Subject: Waiter's corkscrew for our catering range

Hello,

We supply restaurants, caterers and wine merchants, and we want a waiter's corkscrew of our own: the folding pocket tool with a worm, a lever that stands on the bottle's lip, and a small foil knife. It should also lift crown caps. Waiters lose these tools and merchants give them away, so it must be cheap. We expect to sell 200,000 a year.

It lives in an apron pocket. Shut, it should be no more than 135 mm long, 35 mm wide and 15 mm thick, and weigh under 80 g. No cutting edge or point may catch cloth or fingers when it is shut.

Bottles have a bore of 18.5 mm and a lip 27 to 30 mm across. Corks are mostly 45 mm long, some up to 55 mm, and must come out whole, without crumbs in the wine. The tightest take 450 N to move. Please allow half as much again without lasting damage. A waiter should not need more than 150 N at the end of the handle, and one stroke should lift the cork at least 30 mm. The handle must not cut into the hand at that pull. Crown caps are the usual ones for a 26 mm finish, about 32 mm across and 6 mm high.

Worm and knife should open with less than 10 N at a finger, stay shut in the pocket, and stay put once open. The worm should then stand roughly square to the handle for screwing in. The lever should stay wherever the waiter leaves it.

The tool gets wet with wine and water every shift and is washed by hand. It should not rust in normal use.

Regards,
Purchasing, bar and table goods

## Design

## What the tightest cork asks

The design pull is 450 N, with a proof pull of 675 N. The lever stands on a glass ledge only (27 − 18.5)/2 = 4.25 mm wide on the smallest lip. The handle is a lever itself: it turns about the lever's pivot, lifts at the worm's pivot and is pulled at the tail.

## Where the two pivots go

With the hand 100 mm from the lever's pivot, 150 N allows a pivot spacing of 150 × 100/450 = 33 mm. The useful swing, from 62° to 150° between worm and handle, lifts about 1.36 times the spacing, so 30 mm of lift needs 22 mm. I take 28 mm. The hand then pulls 450 × 28/100 = 126 N, and the stroke is 38 mm plus about 1 mm as the lever straightens up.

## Fitting two tools into one handle

The worm's point lies 71 mm from its pivot and the knife is 45 mm long. End to end on one edge, with the 28 mm spacing, they need 144 mm, over the 135 mm limit. So the worm folds into the belly and the knife into the back.

| Choice | Taken | Alternative | Why it loses |
|---|---|---|---|
| Lever | one step | two hinged steps | an extra link and pivot, when one stroke already lifts 39 mm |
| Frame | two flat plates | folded channel | its web closes one edge, and a tool leaves by each |
| Holding the tools | one back spring for both | tight pivots | no definite open position; they slacken with wear |
| Worm's root | flat tang | wire bent into an eye | a round loop has no flats for the spring |

## One spring, two snaps

The spring hangs by an eye on one rivet, bears on a second and reaches an arm to each tang. The flats lie 3.5 mm from the pivots, and the free arms stand 0.6 mm (worm) and 0.65 mm (knife) inside them.

Two 1.5 mm leaves lie side by side. Their narrowest arm is 1.8 mm, which ordinary blanking manages in 1.5 mm sheet but not in 3 mm.

The worm's arm is 30 mm long and taken as an even 2.6 mm deep: 3 × 200,000 × 4.4/30³ ≈ 98 N/mm, so about 59 N shut. The tang's rounded corner lifts it another 0.9 mm, to about 148 N. At the 3.4 mm deep root that is 148 × 30/5.8 ≈ 770 MPa. At 46 HRC the steel yields at about 1,250 MPa.

## A worm that leaves the cork whole

The 3 mm wire is coiled 8.8 mm across, which leaves an open core of 2.8 mm. Coil and tip reach 40 mm, so a 45 mm cork is not pierced through. The wire sits in the fork of a 3 mm tang. Laser-welded and then hardened together, they have no soft root.

The neck strays about 4 mm from the line of pull. Taken as plain bending, a 2.8 mm wire would see 675 × 4/2.16 ≈ 1,250 MPa. The straight pull would add 675/6.16 ≈ 110 MPa, which would put the neck past its yield at 46 HRC. At 3 mm it sees 675 × 4/2.65 + 675/7.07 ≈ 1,110 MPa, under the yield of about 1,250 MPa, so hardening is essential. The sum leaves out the extra stress on the inside of the neck's tight bend. At a 3 mm radius in 3 mm wire that is a factor of about 1.6 on the bending: 675 × 4/2.65 × 1.6 + 95 ≈ 1,730 MPa, past the yield. So the neck needs a wider bend, less stray or thicker wire, worked out before release, and then the proof pull has to be tested.

## Standing on wet glass

The lever is a channel of 1.2 mm sheet. Its two shoulders are 4.7 mm long. The 3.3 mm beside the toe slope slightly toward it, and the toe hangs outside the lip. With the handle level it carries 450 − 126 = 324 N. I use 365 N, because the share grows as the handle tips. The cap notch leaves the metal about 6 mm off the line of thrust: 365 × 6/6 ≈ 365 MPa, too much for annealed stainless, so the lever is hardened too.

Its ears spring over a brass bush 7.58 mm long, 0.08 mm more than the space between them. The lever rivet is set until they drag.

## Frame and grip

Two 1.2 mm plates stand 3.1 mm apart on shouldered rivets. At the waist the hand's moment gives 126 × 37/42 ≈ 110 MPa, or about 170 MPa at proof. Rounded plastic covers keep the sheet edges off the palm. Their tail hooks round the worm's point.

## Pieces and processes at 200,000 a year

| Piece | Material | Process and what it asks |
|---|---|---|
| Frame plate, 2 | stainless 304 | blanked; one flat shape for both sides |
| Front and back cover | ABS | moulded; draft, even walls, no undercuts, a ridge to weld |
| Lever | stainless 420 | blanked, formed, pierced, hardened; generous bends |
| Worm | stainless 420 wire | coiled soft, hardened, point ground; constant slope |
| Worm tang | stainless 420, 3 mm | blanked, drilled, fork milled; rounded corners |
| Foil knife | stainless 420, 1.5 mm | blanked, hardened, ground; flat outline |
| Leaf spring, 2 | stainless 420, 1.5 mm | blanked in its free shape, tempered |
| Spacer, 2 | brass | punched ring |
| Nose bush | brass | cold-headed, hollow |
| Frame rivet, 4; knife rivet; lever rivet; collar, 2 | stainless 304 | cold-headed, set at assembly |

Nothing is bought finished; wire, strip and moulding compound come in as stock.

## Building it from one plate up

1. Weld worm to tang; finish all hardening, grinding and polishing.
2. Stand the bush, knife rivet and three frame rivets in one plate.
3. Add spacer, knife, spacer and worm, and grease the tangs.
4. Hang both leaves slack on their eye rivet, press them onto the tangs and drop the fulcrum rivet in behind.
5. Add the second plate; set the frame rivets and bush.
6. Weld the covers round the frame. Fit the collars, which stand on the plates, and spin the knife rivet into them, so that its setting force bypasses the plastic.
7. Spring the lever on and rivet it to a light drag.

## Check against the brief

| Target | Verdict |
|---|---|
| 135 × 35 × 15 mm | met: 120 × 31 × 12.6 mm |
| Under 80 g | met: about 65 g |
| 675 N without damage | missed by the sum as drawn: the inside of the worm's neck reaches about 1,730 MPa against a yield of about 1,250 MPa; the neck must be reshaped or thickened, then tested |
| 150 N at the handle's end | met: 126 N with the hand 100 mm from the lever's pivot; gripping 20 mm nearer takes 158 N |
| Lift of 30 mm | met: 39 mm |
| Lips of 27 to 30 mm | met: 4.7 mm shoulders, 9.9 mm across the pair; grip on wet glass to be tested |
| Whole corks to 55 mm | to be tested; the longest still has 16 mm in the neck after the stroke, to be worked out by hand |
| Crown caps | to be tested |
| Comfortable pull | to be tested |
| Opens below 10 N, stays shut and open | to be tested; estimates are 4 N for the worm and 5 N for the knife |
| Worm roughly square | to be tested; estimated to rest at 88° |
| Lever stays put | to be tested |
| Edge and point covered | met: edge about 2 mm inside the back, point behind the tail's hook |
| No rust | to be tested |
| Cheap | not costed |

Trade-offs I accept:
- The lever's grip of 0.04 mm a side is finer than the press holds. Drag is set on each tool and will ease with wear. Whether the lever still stays put then is open; if it doesn't, the pivot needs a spring washer to keep up the drag.
- The knife has a snap but no lock, and its tip can move about 0.8 mm sideways.
- The spring's small rounded contacts are highly loaded and rely on grease.
- The covers are thicker at the ledge and tail and may show slight sink marks.

design.py (build123d, millimetres) builds the pieces and their assembly, and ends with product, the parts list, where each made piece names the folder of its shop programs. Its other words: bodies: what moves as one, the first standing still; joins: how the copies of a body hold; joints: a tree, each at 0 in the pose drawn; stops: copies that meet at the end of a range; followers: pushed along until they touch; order: each copy with the way it comes from, and how far; show: about six seconds of the product at work; stands: false if it is held, hung or bolted down; set: formed after fitting; yearly: how many are made in a year; spec: the ratings, loads, sizes and flows of such a product; turn: leaves its place by turning.

FILE: design.py
"""Waiter's corkscrew. Pieces are drawn on XY: x toward the belly, y from tail to head, z through the thickness."""
from functools import cache
from math import radians, tan

from build123d import *


# Pivots and rivets
LEVER_AT, WORM_AT, KNIFE_AT = Vector(9, 114.5), Vector(10.9, 86.5), Vector(1, 9)
LEVER_HEAD, KNIFE_HEAD, SPUN_HEAD = (6.2, 1.6), (4.5, 1.1), (3.8, 0.7)  # across and high
LEVER_OPEN, WORM_OPEN, KNIFE_OPEN = 158, 163.7, 170
RIVET_D, HEAD_EDGE, PLAY, LEAD_IN = 3, 0.3, 0.1, 0.3
JOURNAL_D, STEM_D = 3.2, 2.2  # shouldered rivets: the journal holds the plates apart, and the stems are spun over them
COLLAR_D, SINK_D, SINK_Z = 3.4, 3.2, 5.4  # the knife rivet is spun into two collars that stand on the plates and trap the covers
BUSH_D, BUSH_STEM, BUSH_HEAD, EAR_GRIP = 6, 4.4, 1, 0.04  # a hollow rivet in the nose; the lever's ears spring over its heads and are riveted down to a drag

# Covers. An outline is a list of corners: x, y, radius. A row of the crown is its ridge's y, x and z, and its fall to the sides.
TAIL = [(2.7, 51.5, 60), (2.1, 28.5, 50), (4.9, 16, 4), (8.4, 12, 4), (7.3, 2.5, 8.5), (-1.7, -0.7, 2.4), (-10.8, 25, 135), (-11, 85, 185)]
GRIP = [(-0.3, 117, 1.4), (3.4, 117, 0), (2, 107, 22), (7.6, 90, 35), (7.16, 69, 20), *TAIL]
CROWN = [(-2, 1.5, 5.1, 2), (20, -2, 5.8, 3.2), (45, -4, 6.1, 3.7), (72, -1.5, 6.3, 2.4), (97, -1, 5.9, 4.8), (120, 1.5, 4.8, 5)]  # thickness
CROWN_W, EDGE_R, SEAT_D, SEAT_Z = 22, 1.2, 4.8, 5
POCKET = [(2.3, 125, 0), (20, 125, 0), (20, 66.5, 0), (6.6, 66.5, 0), *TAIL]  # the frame's room lies one rim inside this
CORING = [(0.4, 114, 0.8), (0.8, 102, 20), (5, 88, 20), (4.8, 69, 20), (0, 52, 50), (-0.6, 29, 50), (2, 14.5, 1.5), (-3.7, 13.5, 1.5), (-8.3, 35, 120), (-8.3, 79, 170)]
RIM, WALL, INSIDE_R, RIVET_HOLE, DRAFT, SHUT_OFF = 1.4, 1.5, 0.5, COLLAR_D + 2 * PLAY, 1, 3
SLOT, SLOT_W = [(-2, 21, 0), (-5, 54, 0), (-14, 54, 0), (-14, -3, 0), (14, -3, 0), (14, 21, 0)], 4  # knife and spring move in it
BOSSES, BOSS_D, BOSS_ROOT, PEG_D, PEG_REACH, SOCKET = [(-0.5, 92), (-3.8, 69)], 4.6, 4.8, 2.2, 2, 4  # the covers meet through the frame
RIDGE_W, RIDGE_H, RIDGE_FLANK = 0.5, 0.35, 30  # the energy director, which melts as the seam closes
SEAM = [(-3, 22, 0), (9, 22, 0), (9, 65, 0), (0, 65, 0), (4, 115, 0), (-14, 115, 0), (-14, 55, 0), (-3, 55, 0)]  # it runs on the rims within this
PIPS, PIP_D, PIP_FLANK, FLOAT, CRUSH = [(-0.8, 98), (-1, 79), (-4, 50), (-3.5, 27)], 0.6, 10, 0.15, 0.05  # only these touch the frame, and are crushed

# Frame: two flat plates
SHEET, GAP, CORNER_R, FRAME_PLAY = 1.2, 3.1, 0.6, 0.4
NOSE_R, SHOULDER_ANGLE, WORM_EAR = 4.6, 154, [(14.8, 79.5, 8), (5.3, 67.5, 0)]  # the lever's stops, open and shut
FRAME_HALF = GAP / 2 + SHEET

# Lever, about its pivot: cap hook and notch (26 mm crown finish), shoulder for the lip of a wine bottle (18.5 mm bore) and toe
EAR_R, DISH_D, DISH, BOW_R, BOW_TOP, BOW_END = 5.5, 8.2, 0.4, 240, Vector(7.9, -14.5), -5
CHEEK = [(-EAR_R, 0, 0), (-5.3, -9.5, 20), (-2.3, -20, 0.6), (-1.2, -13.5, 2.5), (3.9, -13.5, 3), (4.6, -27, 28), (-1.1, -39.5, 8),
         (-1.7, -47.4, 0.6), (-0.3, -48.2, 2), (3, -47.9, 0.6), (3.6, -50.3, 0.6), (9, -51, 0)]
LEVER_HALF, LEVER_R = FRAME_HALF + BUSH_HEAD + SHEET, 3 * SHEET

# Worm, about its pivot
WIRE, COIL_R, PITCH, TURNS, COIL_TOP, COIL_LEAN = 3, 2.9, 8.6, 4.25, Vector(0.6, -31.3), 2.5  # neck and tip add about half a turn
SHANK, SHANK_LEAN, NECK, NECK_RADII = 24.5, 7.7, 4.6, (8, 3)
TIP_R, TIP_ANGLE, POINT_ROLL, POINT_KEEL, POINT_ANGLE = 6, 62, 45, 35, 14
CAM, CAM_R = 3.5, 1.3  # both tangs have their detent flats so far from the pivot, and their corners so round
TANG_T, TANG_LENGTH, FORK_W, FORK_DEPTH = 3, 13, 6.4, 6
MANDREL, TIP_PITCH = Plane(COIL_TOP, x_dir=polar(1, -COIL_LEAN), z_dir=polar(1, -90 - COIL_LEAN)), PITCH * TIP_R / COIL_R

# Foil knife, about its pivot
SPINE, SPINE_RADII = [(-7, 2.5), (-11.3, 14.5), (-15.9, 35.3)], [20, 60, 16]
BLADE_T, TANG_R, FLAT_ANGLES = 1.5, 4.35, (28, 22 - KNIFE_OPEN)  # each flat is relieved, so that the spring presses the blade onto its stop
KICK, SHOULDER_W, STOP_AT = [(-4.5, 6.5), (0, 3.9)], 2, 0.85  # shut, the kick lands on a rivet, this share of the way along it
HOLLOW_AT, HOLLOW_R, HOLLOW_ENDS, BEVEL, BEVEL_ENDS = Vector(70.5, 41), 80, (177, 198.5), 30, (175, 197.5)
TEETH, TOOTH_R, TOOTH_DEPTH, TEETH_FROM, TEETH_SPAN = 11, 1.3, 0.35, 180.5, 14.5
SPACER = (JOURNAL_D + PLAY, 5.6, (TANG_T - BLADE_T) / 2)  # one either side of the knife, clear of the free spring

# Leaf spring, drawn free: it hangs by its eye on one rivet and bears on a second, and its arms stand into the tangs by their preload
LEAF_T, LEAF_TIP, LEAF_END, LEAF_W, TIP_CORNER = 1.5, 1.8, 3.3, 3.4, 0.5
WORM_PRELOAD, KNIFE_PRELOAD, WORM_ARM_LEAN, KNIFE_ARM_LEAN, FULCRUM, EYE_AT = 0.6, 0.65, 12, 24, 30, Vector(-3.3, 41)
LEAF_SLACK, LEAF_ROCK = 2, 3  # degrees about its eye at which it is free of the tangs' flats, and of their corners
WORM_SEAT = Pos(WORM_AT) * Rot(Z=180 - WORM_ARM_LEAN) * Pos(CAM - WORM_PRELOAD, 0)
KNIFE_SEAT = Pos(KNIFE_AT) * Rot(Z=KNIFE_ARM_LEAN) * Pos(CAM - KNIFE_PRELOAD, 0)
ARM_END = [(0, -LEAF_END, TIP_CORNER), (LEAF_TIP, -LEAF_END, TIP_CORNER)]
WORM_ARM, KNIFE_ARM = [*ARM_END, (LEAF_TIP, 8, 40), (LEAF_W, FULCRUM - 2, 20), (LEAF_W, FULCRUM + 2, 20)], [(0, 11, 12), *ARM_END, (2, 11, 12)]  # about their seats
LEAF_BACK = [(-1.9, 46.8, 4), (-6.8, 43, 3.5), (-6.8, 39, 3.5), (-3, 35.8, 6), (-2.4, 26, 20)]
LEAF_BELLY = [(0, 26.5, 20), (0.1, 36, 30), (0.2, 48.5, 30)]


def around(r, angle, centre=Vector()):
    return tuple(centre + polar(r, angle))[:2]


def leaning(x, y, angle):
    return Vector(x, y).rotate(Axis.Z, angle)


def placed(location, corners):
    return [(*tuple((location * Pos(x, y)).position)[:2], r) for x, y, r in corners]


def rounded(corners, inset=0):
    with BuildSketch() as face:
        with BuildLine():
            FilletPolyline([c[:2] for c in corners], radius=[c[2] for c in corners], close=True)
        make_face()
        if inset:
            offset(amount=-inset)
    return face.sketch


def sharp_corners(sketch, angle=40):
    edges = sketch.face().outer_wire().order_edges()
    return ShapeList(sketch.vertices().sort_by_distance(a @ 1)[0] for a, b in zip(edges, edges[1:] + edges[:1]) if (a % 1).get_angle(b % 0) > angle)


def drafted(sketch, height, angle):
    with BuildPart() as prism:
        extrude(sketch, height, dir=(0, 0, 1))
        draft(prism.faces().filter_by(Axis.Z, reverse=True), Plane.XY, angle)
    return prism.part


def channel(half, corner_r, depth):
    """A U of sheet on XZ: its web lies at x = 0 and its walls run to x = depth."""
    with BuildSketch(Plane.XZ) as fold:
        RectangleRounded(3 * depth, 2 * half, corner_r, align=(Align.MIN, Align.CENTER))
        offset(amount=-SHEET, mode=Mode.SUBTRACT)
        Rectangle(2 * depth, 3 * half, mode=Mode.INTERSECT)
    return fold.sketch


def leaf_blank():
    with BuildSketch() as blank:
        add(rounded([*placed(WORM_SEAT, WORM_ARM), *LEAF_BACK, *placed(KNIFE_SEAT, KNIFE_ARM), *LEAF_BELLY]))
        with Locations(EYE_AT):
            Circle((JOURNAL_D + PLAY) / 2, mode=Mode.SUBTRACT)
    return blank.sketch


def make_leaf_spring():
    with BuildPart() as leaf:
        extrude(leaf_blank(), LEAF_T)
    return leaf.part


def rivet_places():
    """The worm's pivot, the stop on which the shut knife lands, and the spring's eye and fulcrum."""
    kick = Edge.make_line(around(HOLLOW_R, HOLLOW_ENDS[1], HOLLOW_AT), KICK[0])
    stop = KNIFE_AT + kick @ STOP_AT + (kick % 0).rotate(Axis.Z, 90) * JOURNAL_D / 2
    return [WORM_AT, stop, EYE_AT, (WORM_SEAT * Pos(LEAF_W + JOURNAL_D / 2, FULCRUM)).position]


def plate_blank():
    nose = [(*around(r, angle, LEVER_AT), 0) for r, angle in ((3 * NOSE_R, SHOULDER_ANGLE), (0, 0), (NOSE_R, 0))]
    with BuildSketch() as blank:
        add(rounded(POCKET, RIM + FRAME_PLAY))
        add(rounded([*nose, *WORM_EAR, *POCKET[2::-1]]), mode=Mode.SUBTRACT)
        with Locations(LEVER_AT):
            Circle(NOSE_R)
        fillet(sharp_corners(blank), CORNER_R)
        for places, d in ([LEVER_AT], BUSH_STEM), ([*rivet_places(), KNIFE_AT], STEM_D), (BOSSES, BOSS_D + 2 * PLAY):
            with Locations(places):
                Circle((d + PLAY) / 2, mode=Mode.SUBTRACT)
    return blank.sketch


def make_frame_plate():
    with BuildPart() as plate:
        extrude(plate_blank(), SHEET)
    return plate.part


@cache
def crown():
    with BuildPart() as body:
        for y, x, z, fall in CROWN:
            with BuildSketch(Plane.XZ.offset(-y)):
                with BuildLine():
                    arc = ThreePointArc((x - CROWN_W / 2, z - fall), (x, z), (x + CROWN_W / 2, z - fall))
                    Polyline(arc @ 1, arc @ 1 - (0, z), arc @ 0 - (0, z), arc @ 0)
                make_face()
        loft()
    return body.part


@cache
def cover_room():
    with BuildPart() as room:
        add(drafted(rounded(CORING), SEAT_Z, SHUT_OFF))  # cored to an even wall, inside a ledge that stands clear of the frame
        add(Pos(Z=-WALL) * crown(), mode=Mode.INTERSECT)
        fillet(room.faces().sort_by(Axis.Z)[-1].edges(), INSIDE_R)
        with BuildPart() as pocket:
            add(drafted(rounded(POCKET, RIM), FRAME_HALF + FLOAT, SHUT_OFF))
            fillet(pocket.edges().group_by(Axis.Z)[-1], INSIDE_R)
        add(drafted(rounded(SLOT), SLOT_W / 2, SHUT_OFF))
    return room.part


def studs(places, d, end, flank=DRAFT):
    """Drafted studs from inside the cover's wall down to z = end, where they are d across."""
    height = BOSS_ROOT - end
    return [Solid.make_cone(d / 2, d / 2 + height * tan(radians(flank)), height, Plane((*at, end))) for at in places]


@cache
def cover():
    with BuildPart() as half:
        add(drafted(rounded(GRIP), SEAT_Z + WALL, DRAFT))
        add(crown(), mode=Mode.INTERSECT)
        fillet(half.faces().sort_by(Axis.Z)[-1].edges(), EDGE_R)
        add(cover_room(), mode=Mode.SUBTRACT)
        add(studs(PIPS, PIP_D, FRAME_HALF - CRUSH, PIP_FLANK))
        with Locations(KNIFE_AT + (0, 0, SEAT_Z + KNIFE_HEAD[1])):
            CounterBoreHole(RIVET_HOLE / 2, SEAT_D / 2, KNIFE_HEAD[1])
    return half.part


def make_front_cover():
    with BuildPart() as ridge:
        add(drafted(rounded(POCKET, (RIM - RIDGE_W) / 2), RIDGE_H, RIDGE_FLANK))
        add(drafted(rounded(POCKET, (RIM + RIDGE_W) / 2), RIDGE_H, -RIDGE_FLANK), mode=Mode.SUBTRACT)
        extrude(rounded(SEAM), SHEET, both=True, mode=Mode.INTERSECT)
        mirror(about=Plane.XY, mode=Mode.REPLACE)
    with BuildPart() as front:
        add([cover(), ridge.part, *studs(BOSSES, PEG_D, -PEG_REACH)])
        chamfer(front.edges().group_by(Axis.Z)[0], LEAD_IN)
    return front.part


def make_back_cover():
    with BuildPart() as back:
        add([cover(), *studs(BOSSES, BOSS_D, 0)])
        with BuildSketch(), Locations(BOSSES):
            Circle(PEG_D / 2 + PLAY)
        extrude(amount=SOCKET, taper=DRAFT, mode=Mode.SUBTRACT)
        mirror(about=Plane.XY, mode=Mode.REPLACE)
    return back.part


def make_lever():
    with BuildPart() as lever:
        revolve(Pos(BOW_TOP) * Rot(Z=180) * channel(LEVER_HALF, LEVER_R, 3 * EAR_R), Axis(BOW_TOP - (BOW_R, 0), (0, 0, 1)))
        with BuildSketch():
            add(rounded([*CHEEK, (*around(2 * EAR_R, BOW_END), 0), (0, 0, 0)]))
            Circle(EAR_R)
        extrude(amount=2 * LEVER_HALF, both=True, mode=Mode.INTERSECT)
        with Locations([Rot(X=side) * Pos(Z=LEVER_HALF) for side in (0, 180)]):
            CounterBoreHole((RIVET_D + PLAY) / 2, DISH_D / 2, DISH)  # the dish round the rivet is coined flat
    return lever.part


@cache
def worm_line():
    """The corners of shank and neck, the right-handed coil, and a tip that opens out a little at the same slope."""
    coil = MANDREL * Edge.make_helix(PITCH, TURNS * PITCH, COIL_R)
    tip = MANDREL * Rot(Z=360 * TURNS) * Pos(COIL_R - TIP_R, 0, TURNS * PITCH) * Edge.make_helix(TIP_PITCH, TIP_PITCH * TIP_ANGLE / 360, TIP_R)
    shank = [leaning(0, -y, -SHANK_LEAN) for y in (TANG_LENGTH - FORK_DEPTH + CORNER_R, SHANK)]
    return [*shank, coil @ 0 - coil % 0 * NECK, coil @ 0], coil, tip


def point_facets():
    """Two ground facets, under and outside the tip, meet in the point. Each rises along its y at POINT_ANGLE."""
    tip = worm_line()[2]
    end, along = (Plane(tip @ 1, x_dir=(tip % u).cross(MANDREL.z_dir), z_dir=tip % u).location * Rot(Z=POINT_ROLL) for u in (1, 0.7))
    along.position = (end * Pos(Y=WIRE / 2 - PLAY)).position
    return [along * Rot(Z=side) * Rot(90, 0, 180) for side in (-POINT_KEEL, POINT_KEEL)]


def make_worm():
    neck, coil, tip = worm_line()
    start = Plane(neck[0], x_dir=(0, 0, 1), z_dir=neck[0])
    with BuildPart() as worm:
        with BuildLine():
            FilletPolyline(neck, radius=NECK_RADII)
            add([coil, tip])
        with BuildSketch(start):
            Circle(WIRE / 2)
        sweep()
        with Locations([facet * Rot(X=POINT_ANGLE) for facet in point_facets()]):
            Box(2 * PITCH, 2 * PITCH, PITCH, align=(Align.CENTER, Align.CENTER, Align.MIN), mode=Mode.SUBTRACT)
    return worm.part


def tang_blank():
    side = [(CAM, CAM, CAM_R), (CAM, -CAM, TANG_LENGTH), (FORK_W / 2, -TANG_LENGTH, CORNER_R), ((WIRE + PLAY / 2) / 2, -TANG_LENGTH, CORNER_R),
            ((WIRE + PLAY / 2) / 2, FORK_DEPTH - TANG_LENGTH, CORNER_R)]
    return Rot(Z=-SHANK_LEAN) * rounded([(sign * x, y, r) for sign in (1, -1) for x, y, r in side[::sign]])


def make_worm_tang():
    with BuildPart() as tang:
        extrude(tang_blank(), TANG_T / 2, both=True)
        Hole((JOURNAL_D + PLAY) / 2)
    return tang.part


def knife_blank():
    tip, root = (around(HOLLOW_R, angle, HOLLOW_AT) for angle in HOLLOW_ENDS)
    shoulder = [leaning(x, -LEAF_END, FLAT_ANGLES[1]) for x in (0, CAM + SHOULDER_W)]  # open, it meets the spring's end
    with BuildSketch() as blank:
        Circle(TANG_R)
        with Locations([Rot(Z=angle) * Pos(CAM, 0) for angle in FLAT_ANGLES]):  # detents, shut and open
            Rectangle(TANG_R, 2 * TANG_R, align=(Align.MIN, Align.CENTER), mode=Mode.SUBTRACT)
        fillet(sharp_corners(blank, 20), CAM_R)
        Rectangle(CAM, LEAF_END, FLAT_ANGLES[1], align=(Align.MIN, Align.MAX))
        with BuildLine():
            Polyline(root, *KICK, *shoulder)
            FilletPolyline(shoulder[1], *SPINE, tip, radius=SPINE_RADII)
            RadiusArc(root, tip, HOLLOW_R)
        make_face()
        fillet(sharp_corners(blank, 20), TIP_CORNER)
        Circle((JOURNAL_D + PLAY) / 2, mode=Mode.SUBTRACT)
    return blank.sketch


def teeth():
    return [around(HOLLOW_R + TOOTH_DEPTH - TOOTH_R, TEETH_FROM + TEETH_SPAN * k / (TEETH - 1), HOLLOW_AT) for k in range(TEETH)]


def make_foil_knife():
    with BuildPart() as knife:
        extrude(knife_blank(), BLADE_T / 2, both=True)
        with BuildSketch(Pos(HOLLOW_AT) * Rot(Z=BEVEL_ENDS[0]) * Pos(HOLLOW_R, 0, -BLADE_T / 2) * Rot(X=90)):
            Rectangle(4 * BLADE_T, 2 * BLADE_T, BEVEL, align=Align.MIN)
        revolve(axis=Axis(HOLLOW_AT, (0, 0, 1)), revolution_arc=BEVEL_ENDS[1] - BEVEL_ENDS[0], mode=Mode.SUBTRACT)
        with Locations(teeth()):  # the gullets are ground into the bevel
            Cone(TOOTH_R, TOOTH_R + BLADE_T / tan(radians(BEVEL)), BLADE_T, mode=Mode.SUBTRACT)
    return knife.part


def make_spacer():
    bore, outside, thickness = SPACER
    with BuildPart() as spacer:
        with BuildSketch():
            Circle(outside / 2)
            Circle(bore / 2, mode=Mode.SUBTRACT)
        extrude(amount=thickness)
    return spacer.part


def domed_rivet(d, seat, across, high):
    """As set: a head that bears at z = seat, and its like on the far side."""
    with BuildPart() as rivet:
        with BuildSketch(Plane.XZ):
            with BuildLine():
                side = Polyline((0, seat + high), (0, 0), (d / 2, 0), (d / 2, seat), (across / 2, seat), (across / 2, seat + HEAD_EDGE))
                TangentArc(side @ 0, side @ 1, tangent=(1, 0))
            make_face()
        revolve()
        mirror(about=Plane.XY)
    return rivet.part


def shouldered_rivet(journal, stem, across, high):
    """As set: the journal lies between the plates, and a flat head is spun over each."""
    with BuildPart() as rivet:
        Cylinder(journal / 2, GAP)
        Cylinder(stem / 2, 2 * FRAME_HALF)
        with Locations([(0, 0, side * (FRAME_HALF + high / 2)) for side in (1, -1)]):
            Cylinder(across / 2, high)
        fillet([edge for end in (0, -1) for edge in rivet.edges().group_by(Axis.Z)[end]], high / 2)
    return rivet.part


def make_lever_rivet():
    return domed_rivet(RIVET_D, LEVER_HALF - DISH, *LEVER_HEAD)


def make_frame_rivet():
    return shouldered_rivet(JOURNAL_D, STEM_D, *SPUN_HEAD)


def make_nose_bush():
    with BuildPart() as bush:
        add(shouldered_rivet(BUSH_D, BUSH_STEM, BUSH_D, BUSH_HEAD + EAR_GRIP))
        Hole((RIVET_D + PLAY) / 2)
    return bush.part


def make_knife_rivet():
    flare = SINK_Z + (SINK_D - STEM_D) / 2
    with BuildPart() as rivet:
        with BuildSketch(Plane.XZ):
            Polygon((0, 0), (JOURNAL_D / 2, 0), (JOURNAL_D / 2, GAP / 2), (STEM_D / 2, GAP / 2), (STEM_D / 2, SINK_Z), (SINK_D / 2, flare),
                    (0, 2 * flare), align=None)
        revolve()
        mirror(about=Plane.XY)
        add(domed_rivet(COLLAR_D, SEAT_Z, *KNIFE_HEAD), mode=Mode.INTERSECT)
    return rivet.part


def make_collar():
    with BuildPart() as collar:
        add(domed_rivet(COLLAR_D, SEAT_Z, *KNIFE_HEAD))
        split(bisect_by=Plane.XY.offset(FRAME_HALF))
        with Locations((0, 0, SINK_Z + (SINK_D - STEM_D) / 2 + HEAD_EDGE)):
            CounterSinkHole((STEM_D + PLAY) / 2, SINK_D / 2 + HEAD_EDGE, counter_sink_angle=90)
    return collar.part


def place(at=Vector(), z=0):
    return Plane.XZ.location * Pos(at.X, at.Y, z)


def hinge(name, at, end, **more):
    return {"name": name, "type": "hinge", "on": "handle", "moves": name, "at": [at.X, 0, at.Y], "axis": [0, -1, 0], "range": [0, end], **more}


if __name__ == "__main__":
    assembly = Compound(children=[
        *[place(z=z) * make_frame_plate() for z in (-FRAME_HALF, GAP / 2)],  # Frame plate
        *[place(at) * make_frame_rivet() for at in rivet_places()],  # Frame rivet
        place(LEVER_AT) * make_nose_bush(),  # Nose bush-1
        place() * make_front_cover(),  # Front cover-1
        place() * make_back_cover(),  # Back cover-1
        *[place(z=z) * make_leaf_spring() for z in (-LEAF_T, 0)],  # Leaf spring
        place(WORM_AT) * make_worm(),  # Worm-1
        place(WORM_AT) * make_worm_tang(),  # Worm tang-1
        place(KNIFE_AT) * make_foil_knife(),  # Foil knife-1
        *[place(KNIFE_AT, z) * make_spacer() for z in (-TANG_T / 2, BLADE_T / 2)],  # Spacer
        place(KNIFE_AT) * make_knife_rivet(),  # Knife rivet-1
        *[place(KNIFE_AT) * Rot(X=side) * make_collar() for side in (180, 0)],  # Collar
        place(LEVER_AT) * make_lever(),  # Lever-1
        place(LEVER_AT) * make_lever_rivet(),  # Lever rivet-1
    ])

BELLY, NEAR, FAR = ({"from": way, "travel": 25} for way in ([1, 0, 0], [0, -1, 0], [0, 1, 0]))
SATIN, BRIGHT, DULL, BLACK = "stainless steel", "polished stainless steel", "#66665e stainless steel", "#262625 plastic"
RIVETS, LEAVES = [f"Frame rivet-{k}" for k in (1, 2, 3, 4)], {f"leaf {k}": f"Leaf spring-{k}" for k in (1, 2)}
product = {
    "name": "Waiter's corkscrew", "yearly": 200000, "stands": False,

    "pieces": {
        "Frame plate": {"folder": "frame_plate", "material": "stainless steel 304", "finish": DULL},
        "Front cover": {"folder": "front_cover", "material": "ABS", "finish": BLACK},
        "Back cover": {"folder": "back_cover", "material": "ABS", "finish": BLACK},
        "Lever": {"folder": "lever", "material": "stainless steel 420", "finish": SATIN},
        "Worm": {"folder": "worm", "material": "stainless steel 420", "finish": BRIGHT},
        "Worm tang": {"folder": "worm_tang", "material": "stainless steel 420", "finish": BRIGHT},
        "Foil knife": {"folder": "foil_knife", "material": "stainless steel 420", "finish": SATIN},
        "Leaf spring": {"folder": "leaf_spring", "material": "stainless steel 420", "finish": SATIN},
        "Spacer": {"folder": "spacer", "material": "brass C260", "finish": "brass"},
        "Nose bush": {"folder": "nose_bush", "material": "brass C260", "finish": "brass", "set": True},
        "Collar": {"folder": "collar", "material": "stainless steel 304", "finish": BRIGHT},
        "Lever rivet": {"folder": "lever_rivet", "material": "stainless steel 304", "finish": BRIGHT, "set": True},
        "Frame rivet": {"folder": "frame_rivet", "material": "stainless steel 304", "finish": DULL, "set": True},
        "Knife rivet": {"folder": "knife_rivet", "material": "stainless steel 304", "finish": BRIGHT, "set": True}},
    "bodies": {"handle": ["Frame plate-1"], "lever": ["Lever-1", "Lever rivet-1"], "worm": ["Worm tang-1", "Worm-1"], "knife": ["Foil knife-1"],
               **{name: [leaf] for name, leaf in LEAVES.items()}},
    "joins": [*[[rivet, f"Frame plate-{k}", "stake"] for rivet in (*RIVETS, "Nose bush-1", "Knife rivet-1") for k in (1, 2)],
              *[["Knife rivet-1", f"Collar-{k}", "stake"] for k in (1, 2)], ["Lever rivet-1", "Lever-1", "stake"],
              ["Worm-1", "Worm tang-1", "weld"],  # by laser, along the four grooves between wire and fork
              ["Front cover-1", "Back cover-1", "weld"]],  # ultrasonic
    "joints": [hinge("lever", LEVER_AT, LEVER_OPEN, holds_by=["Nose bush-1", "Lever-1"]),
               hinge("worm", WORM_AT, WORM_OPEN, holds_by=["Leaf spring-1", "Worm tang-1"], after={"lever": LEVER_OPEN}),
               hinge("knife", KNIFE_AT, KNIFE_OPEN, holds_by=["Leaf spring-1", "Foil knife-1"]),
               *[hinge(name, EYE_AT, LEAF_ROCK, flexes=leaf) for name, leaf in LEAVES.items()]],
    # Either tang lifts its arm: the leaf then rocks on its eye and bends over the fulcrum.
    "followers": [{"joint": name, "between": [leaf, "Worm tang-1", "Foil knife-1"], "toward": -1} for name, leaf in LEAVES.items()],
    "stops": [{"joint": joint, "at": at, "between": pair} for joint, at, *pair in (
        ("lever", 0, "Lever-1", "Frame plate-1"), ("lever", LEVER_OPEN, "Lever-1", "Frame plate-1"),
        ("worm", 0, "Worm-1", "Back cover-1"), ("worm", WORM_OPEN, "Worm-1", "Lever-1"),
        ("knife", 0, "Foil knife-1", "Frame rivet-2"), ("knife", KNIFE_OPEN, "Foil knife-1", "Leaf spring-1"))],
    # The spring goes onto its eye rivet slack; the fixture then presses it over onto the tangs, and the fulcrum drops in behind it.
    "order": [{"group": "worm", "steps": [{"put": ["Worm tang-1"]}, {"put": ["Worm-1"], **NEAR}]},
              {"put": ["Frame plate-1"]}, {"put": [*RIVETS[:3], "Nose bush-1", "Knife rivet-1"], **NEAR},
              *[{"put": [copy], **NEAR} for copy in ("Spacer-1", "Foil knife-1", "Spacer-2", "@worm")],
              *[{"put": [leaf], "turn": {"at": [EYE_AT.X, 0, EYE_AT.Y], "axis": [0, -1, 0], "angle": LEAF_SLACK}, **NEAR} for leaf in LEAVES.values()],
              *[{"put": [copy], **NEAR} for copy in (RIVETS[3], "Frame plate-2")],
              {"put": ["Back cover-1"], **FAR}, {"put": ["Front cover-1"], **NEAR}, {"put": ["Collar-1"], **FAR}, {"put": ["Collar-2"], **NEAR},
              {"put": ["Lever-1"], **BELLY}, {"put": ["Lever rivet-1"], **NEAR}],
    # A crown cap presses the lever onto its open stop, and a hard cut the knife onto its own.
    "spec": {"size": [31, 13, 120], "grams": 65,
             "loads": [{"on": "Worm-1", "newtons": 450, "way": [0, 0, -1], "at": [WORM_AT.X, 0, WORM_AT.Y + COIL_TOP.Y - TURNS * PITCH / 2]},
                       {"on": "Lever-1", "newtons": 365, "way": [0, 0, 1], "at": [LEVER_AT.X, 0, LEVER_AT.Y + CHEEK[7][1]]},
                       {"joint": "lever", "newton_metres": 2}, {"joint": "knife", "newton_metres": 1.4}]},
    "show": [{"move": {"knife": KNIFE_OPEN}, "seconds": 0.8}, {"move": {"knife": 0, "lever": LEVER_OPEN}, "seconds": 0.9},
             {"move": {"worm": 90}, "seconds": 0.8}, {"move": {"worm": 62, "lever": 47}, "seconds": 0.9},
             {"move": {"worm": 90, "lever": 70}, "seconds": 0.8, "steady": True}, {"move": {"worm": 150, "lever": 143}, "seconds": 1, "steady": True},
             {"move": {"worm": 0}, "seconds": 0.5}, {"move": {"lever": 0}, "seconds": 0.5}],
}
